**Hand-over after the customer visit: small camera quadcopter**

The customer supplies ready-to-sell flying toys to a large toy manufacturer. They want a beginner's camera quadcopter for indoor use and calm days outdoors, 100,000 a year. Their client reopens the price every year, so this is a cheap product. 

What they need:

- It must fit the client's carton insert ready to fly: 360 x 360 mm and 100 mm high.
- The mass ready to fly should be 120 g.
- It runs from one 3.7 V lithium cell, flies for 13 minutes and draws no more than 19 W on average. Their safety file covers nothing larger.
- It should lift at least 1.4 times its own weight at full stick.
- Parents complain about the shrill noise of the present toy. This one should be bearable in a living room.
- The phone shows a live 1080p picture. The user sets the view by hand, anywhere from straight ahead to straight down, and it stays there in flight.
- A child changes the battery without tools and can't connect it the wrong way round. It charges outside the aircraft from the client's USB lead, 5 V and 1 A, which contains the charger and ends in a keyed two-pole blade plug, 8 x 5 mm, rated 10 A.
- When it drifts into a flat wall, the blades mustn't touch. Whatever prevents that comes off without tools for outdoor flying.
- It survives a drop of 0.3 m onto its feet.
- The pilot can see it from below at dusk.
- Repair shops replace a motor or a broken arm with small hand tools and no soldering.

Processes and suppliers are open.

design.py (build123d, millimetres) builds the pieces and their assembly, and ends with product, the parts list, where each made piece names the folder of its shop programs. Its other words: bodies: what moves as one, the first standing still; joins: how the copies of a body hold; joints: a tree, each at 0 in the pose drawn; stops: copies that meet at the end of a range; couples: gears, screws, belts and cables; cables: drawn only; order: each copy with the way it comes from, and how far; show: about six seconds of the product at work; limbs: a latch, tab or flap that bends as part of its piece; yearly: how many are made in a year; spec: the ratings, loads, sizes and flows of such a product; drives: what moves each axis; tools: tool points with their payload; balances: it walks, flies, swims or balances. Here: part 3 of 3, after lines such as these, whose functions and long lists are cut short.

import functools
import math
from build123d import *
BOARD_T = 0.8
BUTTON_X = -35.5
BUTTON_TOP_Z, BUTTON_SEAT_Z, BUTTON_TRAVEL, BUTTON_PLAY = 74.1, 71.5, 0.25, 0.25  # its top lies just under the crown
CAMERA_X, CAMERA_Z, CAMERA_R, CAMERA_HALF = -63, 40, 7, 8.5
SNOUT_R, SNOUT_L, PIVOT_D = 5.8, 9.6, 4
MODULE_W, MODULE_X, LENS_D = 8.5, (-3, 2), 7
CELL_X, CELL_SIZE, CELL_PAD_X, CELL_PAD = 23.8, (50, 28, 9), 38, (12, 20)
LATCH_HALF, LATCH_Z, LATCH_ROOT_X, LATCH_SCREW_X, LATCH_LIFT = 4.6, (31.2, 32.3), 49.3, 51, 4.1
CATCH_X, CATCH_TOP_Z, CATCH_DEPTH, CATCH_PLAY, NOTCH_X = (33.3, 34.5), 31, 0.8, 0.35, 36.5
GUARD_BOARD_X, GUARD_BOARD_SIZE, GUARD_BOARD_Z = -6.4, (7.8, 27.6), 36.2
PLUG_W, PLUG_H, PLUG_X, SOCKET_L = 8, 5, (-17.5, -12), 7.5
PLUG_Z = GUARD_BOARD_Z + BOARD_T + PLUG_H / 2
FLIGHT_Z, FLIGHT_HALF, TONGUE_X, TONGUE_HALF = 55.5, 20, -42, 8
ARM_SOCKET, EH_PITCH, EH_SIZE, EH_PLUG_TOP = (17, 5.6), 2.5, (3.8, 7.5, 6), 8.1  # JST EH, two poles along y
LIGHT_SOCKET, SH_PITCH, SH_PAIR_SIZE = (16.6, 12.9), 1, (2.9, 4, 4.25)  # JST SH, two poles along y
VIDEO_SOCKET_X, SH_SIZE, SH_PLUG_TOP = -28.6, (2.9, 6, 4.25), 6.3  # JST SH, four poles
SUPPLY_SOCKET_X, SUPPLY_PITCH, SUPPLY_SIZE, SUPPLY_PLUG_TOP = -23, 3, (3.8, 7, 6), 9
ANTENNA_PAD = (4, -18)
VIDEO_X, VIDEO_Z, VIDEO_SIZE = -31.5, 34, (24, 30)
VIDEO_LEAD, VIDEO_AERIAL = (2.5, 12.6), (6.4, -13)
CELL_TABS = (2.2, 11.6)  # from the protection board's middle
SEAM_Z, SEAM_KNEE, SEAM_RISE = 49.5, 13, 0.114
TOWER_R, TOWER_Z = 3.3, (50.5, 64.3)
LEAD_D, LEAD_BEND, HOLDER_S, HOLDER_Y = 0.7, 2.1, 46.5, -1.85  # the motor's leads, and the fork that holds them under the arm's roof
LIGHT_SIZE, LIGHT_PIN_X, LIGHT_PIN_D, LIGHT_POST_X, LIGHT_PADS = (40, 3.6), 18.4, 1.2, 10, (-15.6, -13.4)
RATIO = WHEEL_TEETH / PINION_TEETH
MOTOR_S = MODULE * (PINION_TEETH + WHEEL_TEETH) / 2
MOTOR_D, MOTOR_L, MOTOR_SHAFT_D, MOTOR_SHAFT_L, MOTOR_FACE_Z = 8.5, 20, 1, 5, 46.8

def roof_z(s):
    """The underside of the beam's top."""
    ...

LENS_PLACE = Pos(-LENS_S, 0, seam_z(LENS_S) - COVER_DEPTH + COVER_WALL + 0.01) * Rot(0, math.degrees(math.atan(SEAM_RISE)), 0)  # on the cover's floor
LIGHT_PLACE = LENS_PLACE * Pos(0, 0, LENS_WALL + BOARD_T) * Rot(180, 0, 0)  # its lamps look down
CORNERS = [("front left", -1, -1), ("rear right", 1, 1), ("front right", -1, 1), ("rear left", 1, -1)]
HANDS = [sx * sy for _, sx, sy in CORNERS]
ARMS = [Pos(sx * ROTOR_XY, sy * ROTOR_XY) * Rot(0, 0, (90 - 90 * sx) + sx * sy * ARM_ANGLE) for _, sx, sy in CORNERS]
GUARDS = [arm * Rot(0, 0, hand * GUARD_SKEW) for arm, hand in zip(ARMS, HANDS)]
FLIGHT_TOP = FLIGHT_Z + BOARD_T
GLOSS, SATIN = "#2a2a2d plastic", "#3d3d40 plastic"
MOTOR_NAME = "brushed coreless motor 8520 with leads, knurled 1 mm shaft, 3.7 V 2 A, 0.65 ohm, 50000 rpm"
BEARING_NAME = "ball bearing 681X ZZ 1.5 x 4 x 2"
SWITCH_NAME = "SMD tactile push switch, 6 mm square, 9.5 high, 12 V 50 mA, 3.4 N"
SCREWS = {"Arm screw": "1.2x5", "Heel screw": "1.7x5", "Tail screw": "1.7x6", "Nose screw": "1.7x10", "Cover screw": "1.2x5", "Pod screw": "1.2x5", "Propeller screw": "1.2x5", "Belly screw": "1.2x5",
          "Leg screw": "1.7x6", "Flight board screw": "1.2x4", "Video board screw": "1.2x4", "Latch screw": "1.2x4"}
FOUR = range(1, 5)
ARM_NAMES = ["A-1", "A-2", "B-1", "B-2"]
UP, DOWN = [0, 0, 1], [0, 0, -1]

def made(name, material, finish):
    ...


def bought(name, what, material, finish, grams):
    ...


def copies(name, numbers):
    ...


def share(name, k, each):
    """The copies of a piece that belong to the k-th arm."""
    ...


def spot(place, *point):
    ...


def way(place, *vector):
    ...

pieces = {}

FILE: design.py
for name in ("Upper shell", "Lower shell", "Power button", "Arm A", "Arm B", "Camera shell", "Battery case", "Battery lid"):
    pieces |= made(name, "ABS", GLOSS)
for name in ("Propeller A", "Propeller B", "Guard", "Leg"):
    pieces |= made(name, "PP", SATIN)
for name in ("Belly", "Arm cover A", "Arm cover B", "Pod cap", "Propeller cap"):
    pieces |= made(name, "PP", GLOSS)
for name in ("Flight board", "Video board", "Protection board"):
    pieces |= made(name, "FR4", "black" if name == "Flight board" else "green")
pieces |= made("Light board", "FR4", "white") | made("Light lens", "PS", "clear") | made("Gear wheel", "acetal (POM)", "white plastic") | made("Pinion", "PA6", "white plastic")
pieces |= made("Rotor sleeve", "PA6", GLOSS) | made("Rotor shaft", "stainless steel 304", "stainless steel") | made("Battery latch", "acetal (POM)", GLOSS)
for name in ("Cell pad", "Barometer pad", "Barometer cover", "Friction washer"):
    pieces |= made(name, "foam", "black foam")
pieces |= bought("Motor can", MOTOR_NAME, "steel, nickel plated", "nickel", 4.85) | bought("Motor shaft", MOTOR_NAME, "stainless steel", "steel", 0.15)
pieces |= bought("Bearing outer ring", BEARING_NAME, "steel", "steel", 0.09) | bought("Bearing inner ring", BEARING_NAME, "steel", "steel", 0.04)
pieces |= bought("Switch body", SWITCH_NAME, "pa6", "black plastic", 0.25) | bought("Switch stem", SWITCH_NAME, "pom", "grey plastic", 0.09)
pieces |= bought("Cell", "lithium polymer pouch cell 902850, 3.7 V, 1200 mAh, 15 C", "aluminium laminate", "aluminium", 21.5)
pieces |= bought("Camera module", "camera module OV3660, 3 MP, 1080p JPEG, with lens and 24-way ribbon", "PC", "black plastic", 0.7)
pieces |= bought("Battery socket", "blade battery connector, 2 poles, 10 A, keyed socket", "PA6", "black plastic", 0.45)
pieces |= bought("Battery plug", "blade battery connector, 2 poles, 10 A, keyed plug", "PA6", "black plastic", 0.45)
pieces |= bought("Supply socket", "bullet connector, 2 poles, 10 A, keyed board socket", "PA6", "white plastic", 0.3) | bought("Supply plug", "bullet connector, 2 poles, 10 A, keyed plug", "PA6", "white plastic", 0.3)
pieces |= bought("Arm socket", "JST EH header B2B-EH-A, 2 poles, 3 A", "PA6", "white plastic", 0.15) | bought("Arm plug", "JST EH plug EHR-2, 2 poles, 3 A", "PA6", "white plastic", 0.14)
pieces |= bought("Light socket", "JST SH header BM02B, 2 poles, 1 A", "PA6", "beige plastic", 0.05) | bought("Light plug", "JST SH plug SHR-02V, 2 poles, 1 A", "PA6", "white plastic", 0.03)
pieces |= bought("Shaft clip", "E-clip DIN 6799 size 0.8", "spring steel", "blackened steel", 0.004)
pieces |= bought("Video socket", "JST SH header BM04B, 4 poles, 1 A", "PA6", "beige plastic", 0.08) | bought("Video plug", "JST SH plug SHR-04V, 4 poles, 1 A", "PA6", "white plastic", 0.05)
pieces |= {name: {"bought": f"TAPPING {size}", "finish": "blackened steel"} for name, size in SCREWS.items()}

bodies = {"frame": ["Lower shell-1"],
          "camera": ["Camera shell-1", "Camera shell-2", "Camera module-1", "Friction washer-1", "Friction washer-2"],
          "battery": ["Battery case-1", "Battery lid-1", "Battery latch-1", "Latch screw-1", "Cell-1", "Cell pad-1", "Protection board-1", "Battery socket-1"],
          "button": ["Power button-1", "Switch stem-1"]}
# The pads and washers of foam are self-adhesive, the camera's halves are joined with solvent, and the lid is welded by ultrasound; its energy director is left out
joins = [["Camera shell-1", "Camera shell-2", "glue"], ["Friction washer-1", "Camera shell-1", "glue"], ["Friction washer-2", "Camera shell-2", "glue"], ["Power button-1", "Switch stem-1", "rests"],
         ["Battery lid-1", "Battery case-1", "weld"], ["Cell pad-1", "Cell-1", "glue"], ["Barometer pad-1", "Flight board-1", "glue"], ["Barometer cover-1", "Barometer pad-1", "glue"],
         ["Supply socket-1", "Flight board-1", "solder"], ["Supply plug-1", "Supply socket-1", "press"],
         ["Battery socket-1", "Protection board-1", "solder"], ["Switch body-1", "Flight board-1", "solder"], ["Video socket-1", "Flight board-1", "solder"], ["Video plug-1", "Video socket-1", "press"]]
joints, couples, drives, arm_groups = [], [], [], []
for k, (corner, _, _), arm, hand in zip(FOUR, CORNERS, ARMS, ARM_NAMES):
    rotor, motor = f"{corner} rotor", f"{corner} motor"
    outer, inner = share("Bearing outer ring", k, 2), share("Bearing inner ring", k, 2)
    bodies[rotor] = [f"Rotor shaft-{k}", f"Gear wheel-{k}", f"Shaft clip-{k}", f"Rotor sleeve-{k}", f"Propeller {hand}", f"Propeller cap-{k}", f"Propeller screw-{k}", *inner]
    bodies[motor] = [f"Motor shaft-{k}", f"Pinion-{k}"]
    joins += [[f"Motor can-{k}", f"Arm {hand}", "press"], [f"Pinion-{k}", f"Motor shaft-{k}", "press"], [f"Rotor sleeve-{k}", f"Rotor shaft-{k}", "press"],
              [f"Shaft clip-{k}", f"Rotor shaft-{k}", "snap"], [f"Propeller cap-{k}", f"Propeller {hand}", "snap"], [f"Guard-{k}", f"Arm {hand}", "snap"], *([ring, f"Arm {hand}", "press"] for ring in outer)]
    for lead in ("Arm", "Light"):  # the plugs hold by their own friction locks
        joins += [[f"{lead} socket-{k}", "Flight board-1", "solder"], [f"{lead} plug-{k}", f"{lead} socket-{k}", "press"]]
    joints += [{"name": rotor, "type": "hinge", "on": "frame", "moves": rotor, "at": spot(arm, 0, 0, TOWER_Z[1]), "axis": UP},
               {"name": motor, "type": "hinge", "on": "frame", "moves": motor, "at": spot(arm, -MOTOR_S, 0, MOTOR_FACE_Z), "axis": UP}]
    couples.append({"follows": motor, "drive": rotor, "ratio": -RATIO, "between": [f"Pinion-{k}", f"Gear wheel-{k}"]})
    # 0.71 mN m an ampere, 6 to 1, nine tenths through the gears: 5 mN m at 1.45 A, 7 at the limit of 2 A. Hover takes 3.7 mN m at 4400 rpm; 5500 rpm lift 1.6 times the weight.
    drives.append({"joint": rotor, "by": [f"Motor can-{k}", f"Motor shaft-{k}"], "rated": 0.005, "peak": 0.007, "speed": 33000, "brake": False})
    normal = way(arm * LENS_PLACE, 0, 0, 1)
    arm_groups.append({"group": f"{corner} arm", "steps": [
        {"put": [f"Arm {hand}"]},
        {"put": [outer[0], inner[0]], "from": DOWN, "travel": 8},
        {"put": [outer[1], inner[1]], "from": UP, "travel": 10},
        {"group": f"{corner} motor unit", "steps": [{"put": [f"Motor can-{k}", f"Motor shaft-{k}"]}, {"put": [f"Pinion-{k}"], "from": DOWN, "travel": 8}]},
        {"put": [f"@{corner} motor unit"], "from": DOWN, "travel": 25},
        {"group": f"{corner} spindle", "steps": [{"put": [f"Rotor shaft-{k}"]}, {"put": [f"Rotor sleeve-{k}"], "from": UP, "travel": 12}]},
        {"put": [f"@{corner} spindle"], "from": UP, "travel": 30},
        {"put": [f"Gear wheel-{k}"], "from": DOWN, "travel": 12},
        {"put": [f"Shaft clip-{k}"], "from": way(arm, 0, -1, 0), "travel": 16},
        {"put": [f"Pod cap-{k}"], "from": DOWN, "travel": 12},
        {"put": share("Pod screw", k, 2), "from": DOWN, "travel": 18},
        {"group": f"{corner} light", "steps": [{"put": [f"Arm cover {hand}"]}, {"put": [f"Light lens-{k}"], "from": UP, "travel": 12}, {"put": [f"Light board-{k}"], "from": normal, "travel": 10}]},
        {"put": [f"@{corner} light"], "from": DOWN, "travel": 22},
        {"put": share("Cover screw", k, 3), "from": DOWN, "travel": 12},
        {"put": [f"Leg-{k}"], "from": DOWN, "travel": 8},
        {"put": [f"Leg screw-{k}"], "path": [[0, 0, -6], way(arm, 12, 0, 0)]}]})

joints += [
    {"name": "camera tilt", "type": "hinge", "on": "frame", "moves": "camera", "at": [CAMERA_X, 0, CAMERA_Z], "axis": [0, -1, 0], "range": [0, 90], "holds_by": ["Friction washer-1", "Belly-1"]},
    {"name": "battery slide", "type": "slide", "on": "frame", "moves": "battery", "at": [CELL_X, 0, PLUG_Z], "axis": [1, 0, 0], "range": [0, 56], "comes_out": True,
     "after": {"battery latch": LATCH_LIFT}, "holds_by": ["Battery latch-1", "Belly-1"]},
    {"name": "power", "type": "slide", "on": "frame", "moves": "button", "at": [BUTTON_X, 0, BUTTON_SEAT_Z], "axis": DOWN, "range": [0, BUTTON_TRAVEL], "holds_by": ["Switch stem-1", "Switch body-1"]}]

order = [
    {"put": ["Belly-1"]},
    {"put": ["Video board-1"], "from": UP, "travel": 22},
    {"put": copies("Video board screw", (1, 2)), "from": UP, "travel": 25},
    {"put": ["Battery plug-1"], "from": UP, "travel": 20},
    {"group": "camera", "steps": [{"put": ["Camera shell-1"]}, {"put": ["Camera module-1"], "from": [0, 1, 0], "travel": 12}, {"put": ["Camera shell-2"], "from": [0, 1, 0], "travel": 12},
                                  {"put": ["Friction washer-1"], "from": [0, -1, 0], "travel": 6}, {"put": ["Friction washer-2"], "from": [0, 1, 0], "travel": 6}]},
    {"put": ["@camera"], "from": UP, "travel": 22},
    {"put": ["Lower shell-1"], "from": UP, "travel": 15},
    {"put": copies("Belly screw", (1, 2)), "from": UP, "travel": 12},
    {"group": "flight controller", "steps": [{"put": ["Flight board-1"]}, {"put": ["Switch body-1", "Switch stem-1"], "from": UP, "travel": 8},
                                             {"put": [*copies("Arm socket", FOUR), *copies("Light socket", FOUR), "Supply socket-1", "Video socket-1", "Barometer pad-1"], "from": UP, "travel": 12},
                                             {"put": ["Barometer cover-1"], "from": UP, "travel": 12}]},
    {"put": ["@flight controller"], "from": UP, "travel": 10},
    {"put": copies("Flight board screw", FOUR), "from": UP, "travel": 16},
    *[step for group in arm_groups for step in (group, {"put": ["@" + group["group"]], "from": UP, "travel": 15})],
    {"put": copies("Arm screw", range(1, 9)) + copies("Heel screw", FOUR), "from": UP, "travel": 18},
    {"put": [*copies("Arm plug", FOUR), *copies("Light plug", FOUR), "Video plug-1"], "from": UP, "travel": 12},
    {"put": ["Supply plug-1"], "from": UP, "travel": 12},  # it came up through the deck on the battery plug's leads
    {"group": "canopy", "steps": [{"put": ["Upper shell-1"]}, {"put": ["Power button-1"], "from": DOWN, "travel": 25}]},
    {"put": ["@canopy"], "from": UP, "travel": 22},
    {"put": copies("Nose screw", (1, 2)) + copies("Tail screw", (1, 2, 3)), "from": DOWN, "travel": 32},
    {"put": [f"Propeller {hand}" for hand in ARM_NAMES], "from": UP, "travel": 15},
    {"put": copies("Propeller screw", FOUR), "from": UP, "travel": 10},
    {"put": copies("Propeller cap", FOUR), "from": UP, "travel": 6},
    *[{"put": [f"Guard-{k}"], "from": way(guard, 1, 0, 0), "travel": 20} for k, guard in zip(FOUR, GUARDS)],
    {"group": "cartridge", "steps": [
        {"put": ["Battery case-1"]},
        {"group": "protection", "steps": [{"put": ["Protection board-1"]}, {"put": ["Battery socket-1"], "from": UP, "travel": 8}]},
        {"put": ["@protection"], "from": UP, "travel": 14},
        {"put": ["Cell-1"], "from": UP, "travel": 20},
        {"put": ["Cell pad-1"], "from": UP, "travel": 10},
        {"put": ["Battery lid-1"], "from": UP, "travel": 10},
        {"put": ["Battery latch-1"], "from": DOWN, "travel": 8},
        {"put": ["Latch screw-1"], "from": DOWN, "travel": 8}]},
    {"put": ["@cartridge"], "from": [1, 0, 0], "travel": 90}]


def fixed(*points):
    """Points of a cable on the frame, each as (place, point, direction)."""
    return [["frame", spot(place, *point), way(place, *direction)] for place, point, direction in points]


def arm_wire(k, lane, finish):
    """One of an arm's four wires: lanes -3 and -1 come from the motor, 1 and 3 from the light."""
    (_, sx, sy), arm, hand, here = CORNERS[k], ARMS[k], HANDS[k], Location()
    pair, inward, rear = lane - math.copysign(2, lane), (-1, 0, SEAM_RISE), MOTOR_FACE_Z + MOTOR_L
    if lane < 0:
        y, held = pair * hand * 2, hand * (HOLDER_Y + pair * LEAD_D / 2)
        start = [(arm, (-MOTOR_S, y, rear), UP), (arm, (-MOTOR_S - LEAD_BEND, y, rear + LEAD_BEND), (-1, 0, 0)), (arm, (-13.5, y, rear + LEAD_BEND), (-1, 0, 0)), (arm, (-13.5 - LEAD_BEND, y, rear), DOWN),
                 (arm, (-15.9, y * 1.1, 55.6), DOWN), (arm, (-18.8, y * 1.15, 52.6), (-1, 0, 0)), (arm, (-24, y * 1.15, 53.2), inward), (arm, (-34, held, 55.5), inward),
                 (arm, (-HOLDER_S, held, roof_z(HOLDER_S) - 1), inward), (arm, (-58, held, 59), inward)]
        (x, pole), top, arch = (ARM_SOCKET[0], ARM_SOCKET[1] + pair * EH_PITCH / 2), FLIGHT_TOP + EH_PLUG_TOP, 68.3
    else:
        start = [(arm * LIGHT_PLACE, (LIGHT_PADS[pair * hand < 0], 0, 0), DOWN), (arm, (-65.6, hand * lane * 0.6, 58.6), (-1, 0, 0.3))]
        (x, pole), top, arch = (LIGHT_SOCKET[0], LIGHT_SOCKET[1] + pair * SH_PITCH / 2), FLIGHT_TOP + SH_PLUG_TOP, 66.2
    end = [(arm, (-72.7 - 0.47 * lane, hand * lane * 0.6, 60), (-1, 0, 0.15)), (here, (sx * (33.4 - 0.55 * lane), sy * (16.6 + 0.25 * lane), 63), (-sx * 0.35, -sy, 0.7)),
           (here, (sx * 26.5, sy * (pole + 1), arch), (-sx, -sy * 0.3, 0)), (here, (sx * (x + 2.7), sy * pole, top + 2.7), (-sx, 0, 0)), (here, (sx * x, sy * pole, top), DOWN)]
    return {"d": LEAD_D, "finish": finish, "through": fixed(*start, *end)}


# Supply: one cell, 3.7 V; 4 A in hover, 8.5 A at the limit, through the protection board and its 12 A fuse, the blade connector, two 22 AWG leads and the 10 A supply plug to the flight board.
#   VBAT, 3.7 V, 8.5 A: four motors, each on its own low-side switch Q1 to Q4 with a 2 A freewheel diode and a 15 milliohm shunt, by a 3 A arm plug and two 28 AWG wires.
#     A winding of 0.65 ohm would take 5.7 A at rest. The controller reads each shunt, holds the motor to 2 A by its duty, and cuts all four when one stays there for 0.2 s under half duty (a blocked rotor).
#     Four light boards of 40 mA on switch Q5, each by its light plug (green: VBAT on pole 1, yellow: the switch); the video board, 0.4 A, by the four-wire lead (VBAT, return, wake, serial).
#   +3V0, 0.1 A, from the flight board's regulator: controller, gyro, barometer and receiver, all on that board.
#   +3V3, +2V8 and +1V5 from the video board's regulators: its processor and flash and, by the ribbon, the camera.
#   A long press of the power button starts or stops the regulator; without it the gates are pulled low and the motors are cut. There are no brakes or encoders.
HERE, AFT, AHEAD = Location(), (1, 0, 0), (-1, 0, 0)
VIDEO_TOP = VIDEO_Z + BOARD_T
cables = [arm_wire(k, lane, f"{colour} plastic") for k in range(4) for lane, colour in zip((-1, -3, 3, 1), ("red", "blue", "green", "yellow") if HANDS[k] > 0 else ("white", "black", "yellow", "green"))]

for side, colour, beside in ((1, "red", -11.6), (-1, "black", -10.1)):  # they rise beside the board's tongue, and arch over the motors' wires
    x, pole, top = SUPPLY_SOCKET_X, side * SUPPLY_PITCH / 2, FLIGHT_TOP + SUPPLY_PLUG_TOP
    cables.append({"d": 1.4, "finish": f"{colour} plastic", "through": fixed(
        (HERE, (PLUG_X[0], side * 2, PLUG_Z), AHEAD), (HERE, (x - side * 0.8, side * 2 - 4.5, PLUG_Z + 3.5), (-0.3, -1, 0.8)), (HERE, (x - side * 0.8, beside, FLIGHT_Z), UP), (HERE, (x, beside, top), UP),
        (HERE, (x, (beside + pole) / 2, top + (pole - beside) / 2), (0, 1, 0)), (HERE, (x, pole, top), DOWN))})
    cables.append({"d": 0.2, "finish": "nickel", "through": [["battery", [CELL_X - CELL_SIZE[0] / 2, side * CELL_TABS[1], PLUG_Z], list(AHEAD)],
                                                             ["battery", [GUARD_BOARD_X + CELL_TABS[0], side * CELL_TABS[1], GUARD_BOARD_Z + BOARD_T], DOWN]]})
cables += [
    {"d": 1.4, "finish": "grey plastic", "through": fixed((HERE, (VIDEO_X + VIDEO_LEAD[0], VIDEO_LEAD[1], VIDEO_TOP), UP), (HERE, (-23.2, 10, 47), UP), (HERE, (-23.2, 9.6, FLIGHT_TOP + 5), UP),
                                                          (HERE, (-26, 4.5, FLIGHT_TOP + SH_PLUG_TOP + 4.2), (-0.5, -0.9, 0)), (HERE, (VIDEO_SOCKET_X, 0, FLIGHT_TOP + SH_PLUG_TOP), DOWN))},
    {"d": 0.2, "finish": "orange plastic", "through": [["camera", [CAMERA_X + MODULE_X[1], 0, CAMERA_Z], list(AFT)], ["camera", [CAMERA_X + CAMERA_R + 0.3, 0, CAMERA_Z], list(AFT)],
                                                       *fixed((HERE, (-49, 0, 49.5), AFT), (HERE, (-44.5, 0, 45.5), DOWN), (HERE, (-48, 0, 38.5), DOWN),
                                                              (HERE, (VIDEO_X - VIDEO_SIZE[0] / 2 + 0.5, 0, VIDEO_TOP + 0.8), AFT))]},
    {"d": 0.6, "finish": "black plastic", "through": fixed((HERE, (*ANTENNA_PAD, FLIGHT_TOP), UP), (HERE, (ANTENNA_PAD[0], -12, 69), (0, 1, 0.3)), (HERE, (ANTENNA_PAD[0], 3, 71), (0, 1, 0)))},  # aerial
    {"d": 0.8, "finish": "grey plastic", "through": fixed((HERE, (VIDEO_X + VIDEO_AERIAL[0], VIDEO_AERIAL[1], VIDEO_TOP), UP), (HERE, (-19, -15.5, 45), AFT), (HERE, (-2, -16.8, 47), AFT))}]  # aerial


def spin(turns):
    return {f"{corner} rotor": -hand * 360 * turns for (corner, _, _), hand in zip(CORNERS, HANDS)}


product = {
    "name": "Camera quadcopter",
    "yearly": 100000,
    "pieces": pieces,
    "bodies": bodies,
    "joins": joins,
    "joints": joints,
    "stops": [{"joint": "camera tilt", "at": 0, "between": ["Camera shell-1", "Belly-1"]}, {"joint": "camera tilt", "at": 90, "between": ["Camera shell-1", "Lower shell-1"]},
              {"joint": "battery slide", "at": 0, "between": ["Battery case-1", "Belly-1"]},
              {"joint": "battery latch", "at": LATCH_LIFT, "between": ["Battery latch-1", "Battery case-1"]},
              {"joint": "power", "at": BUTTON_TRAVEL, "between": ["Switch stem-1", "Switch body-1"]}],
    "couples": couples,
    "drives": drives,
    "limbs": [{"name": "battery latch", "of": "Battery latch-1", "box": [[CATCH_X[0] - 4, -6, 28], [LATCH_ROOT_X, 6, 33.6]], "at": [LATCH_ROOT_X, 0, sum(LATCH_Z) / 2], "axis": [0, 1, 0], "range": [0, LATCH_LIFT]}],
    "tools": [{"on": "Camera module-1", "at": [CAMERA_X - SNOUT_L, 0, CAMERA_Z], "payload_kg": 0}],
    "balances": True,
    "cables": cables,
    "order": order,
    "show": [{"move": {"power": BUTTON_TRAVEL}, "seconds": 0.3}, {"move": {"power": 0}, "light": True, "seconds": 0.3}, {"move": {"camera tilt": 90}, "seconds": 0.9}, {"move": {"camera tilt": 20}, "seconds": 0.7},
             {"move": spin(1), "seconds": 1}, {"move": spin(9), "seconds": 3, "steady": True}],
    "spec": {"size": [320, 320, 88], "grams": 120, "volts": 3.7, "watts": 19, "run_hours": 0.22},
}
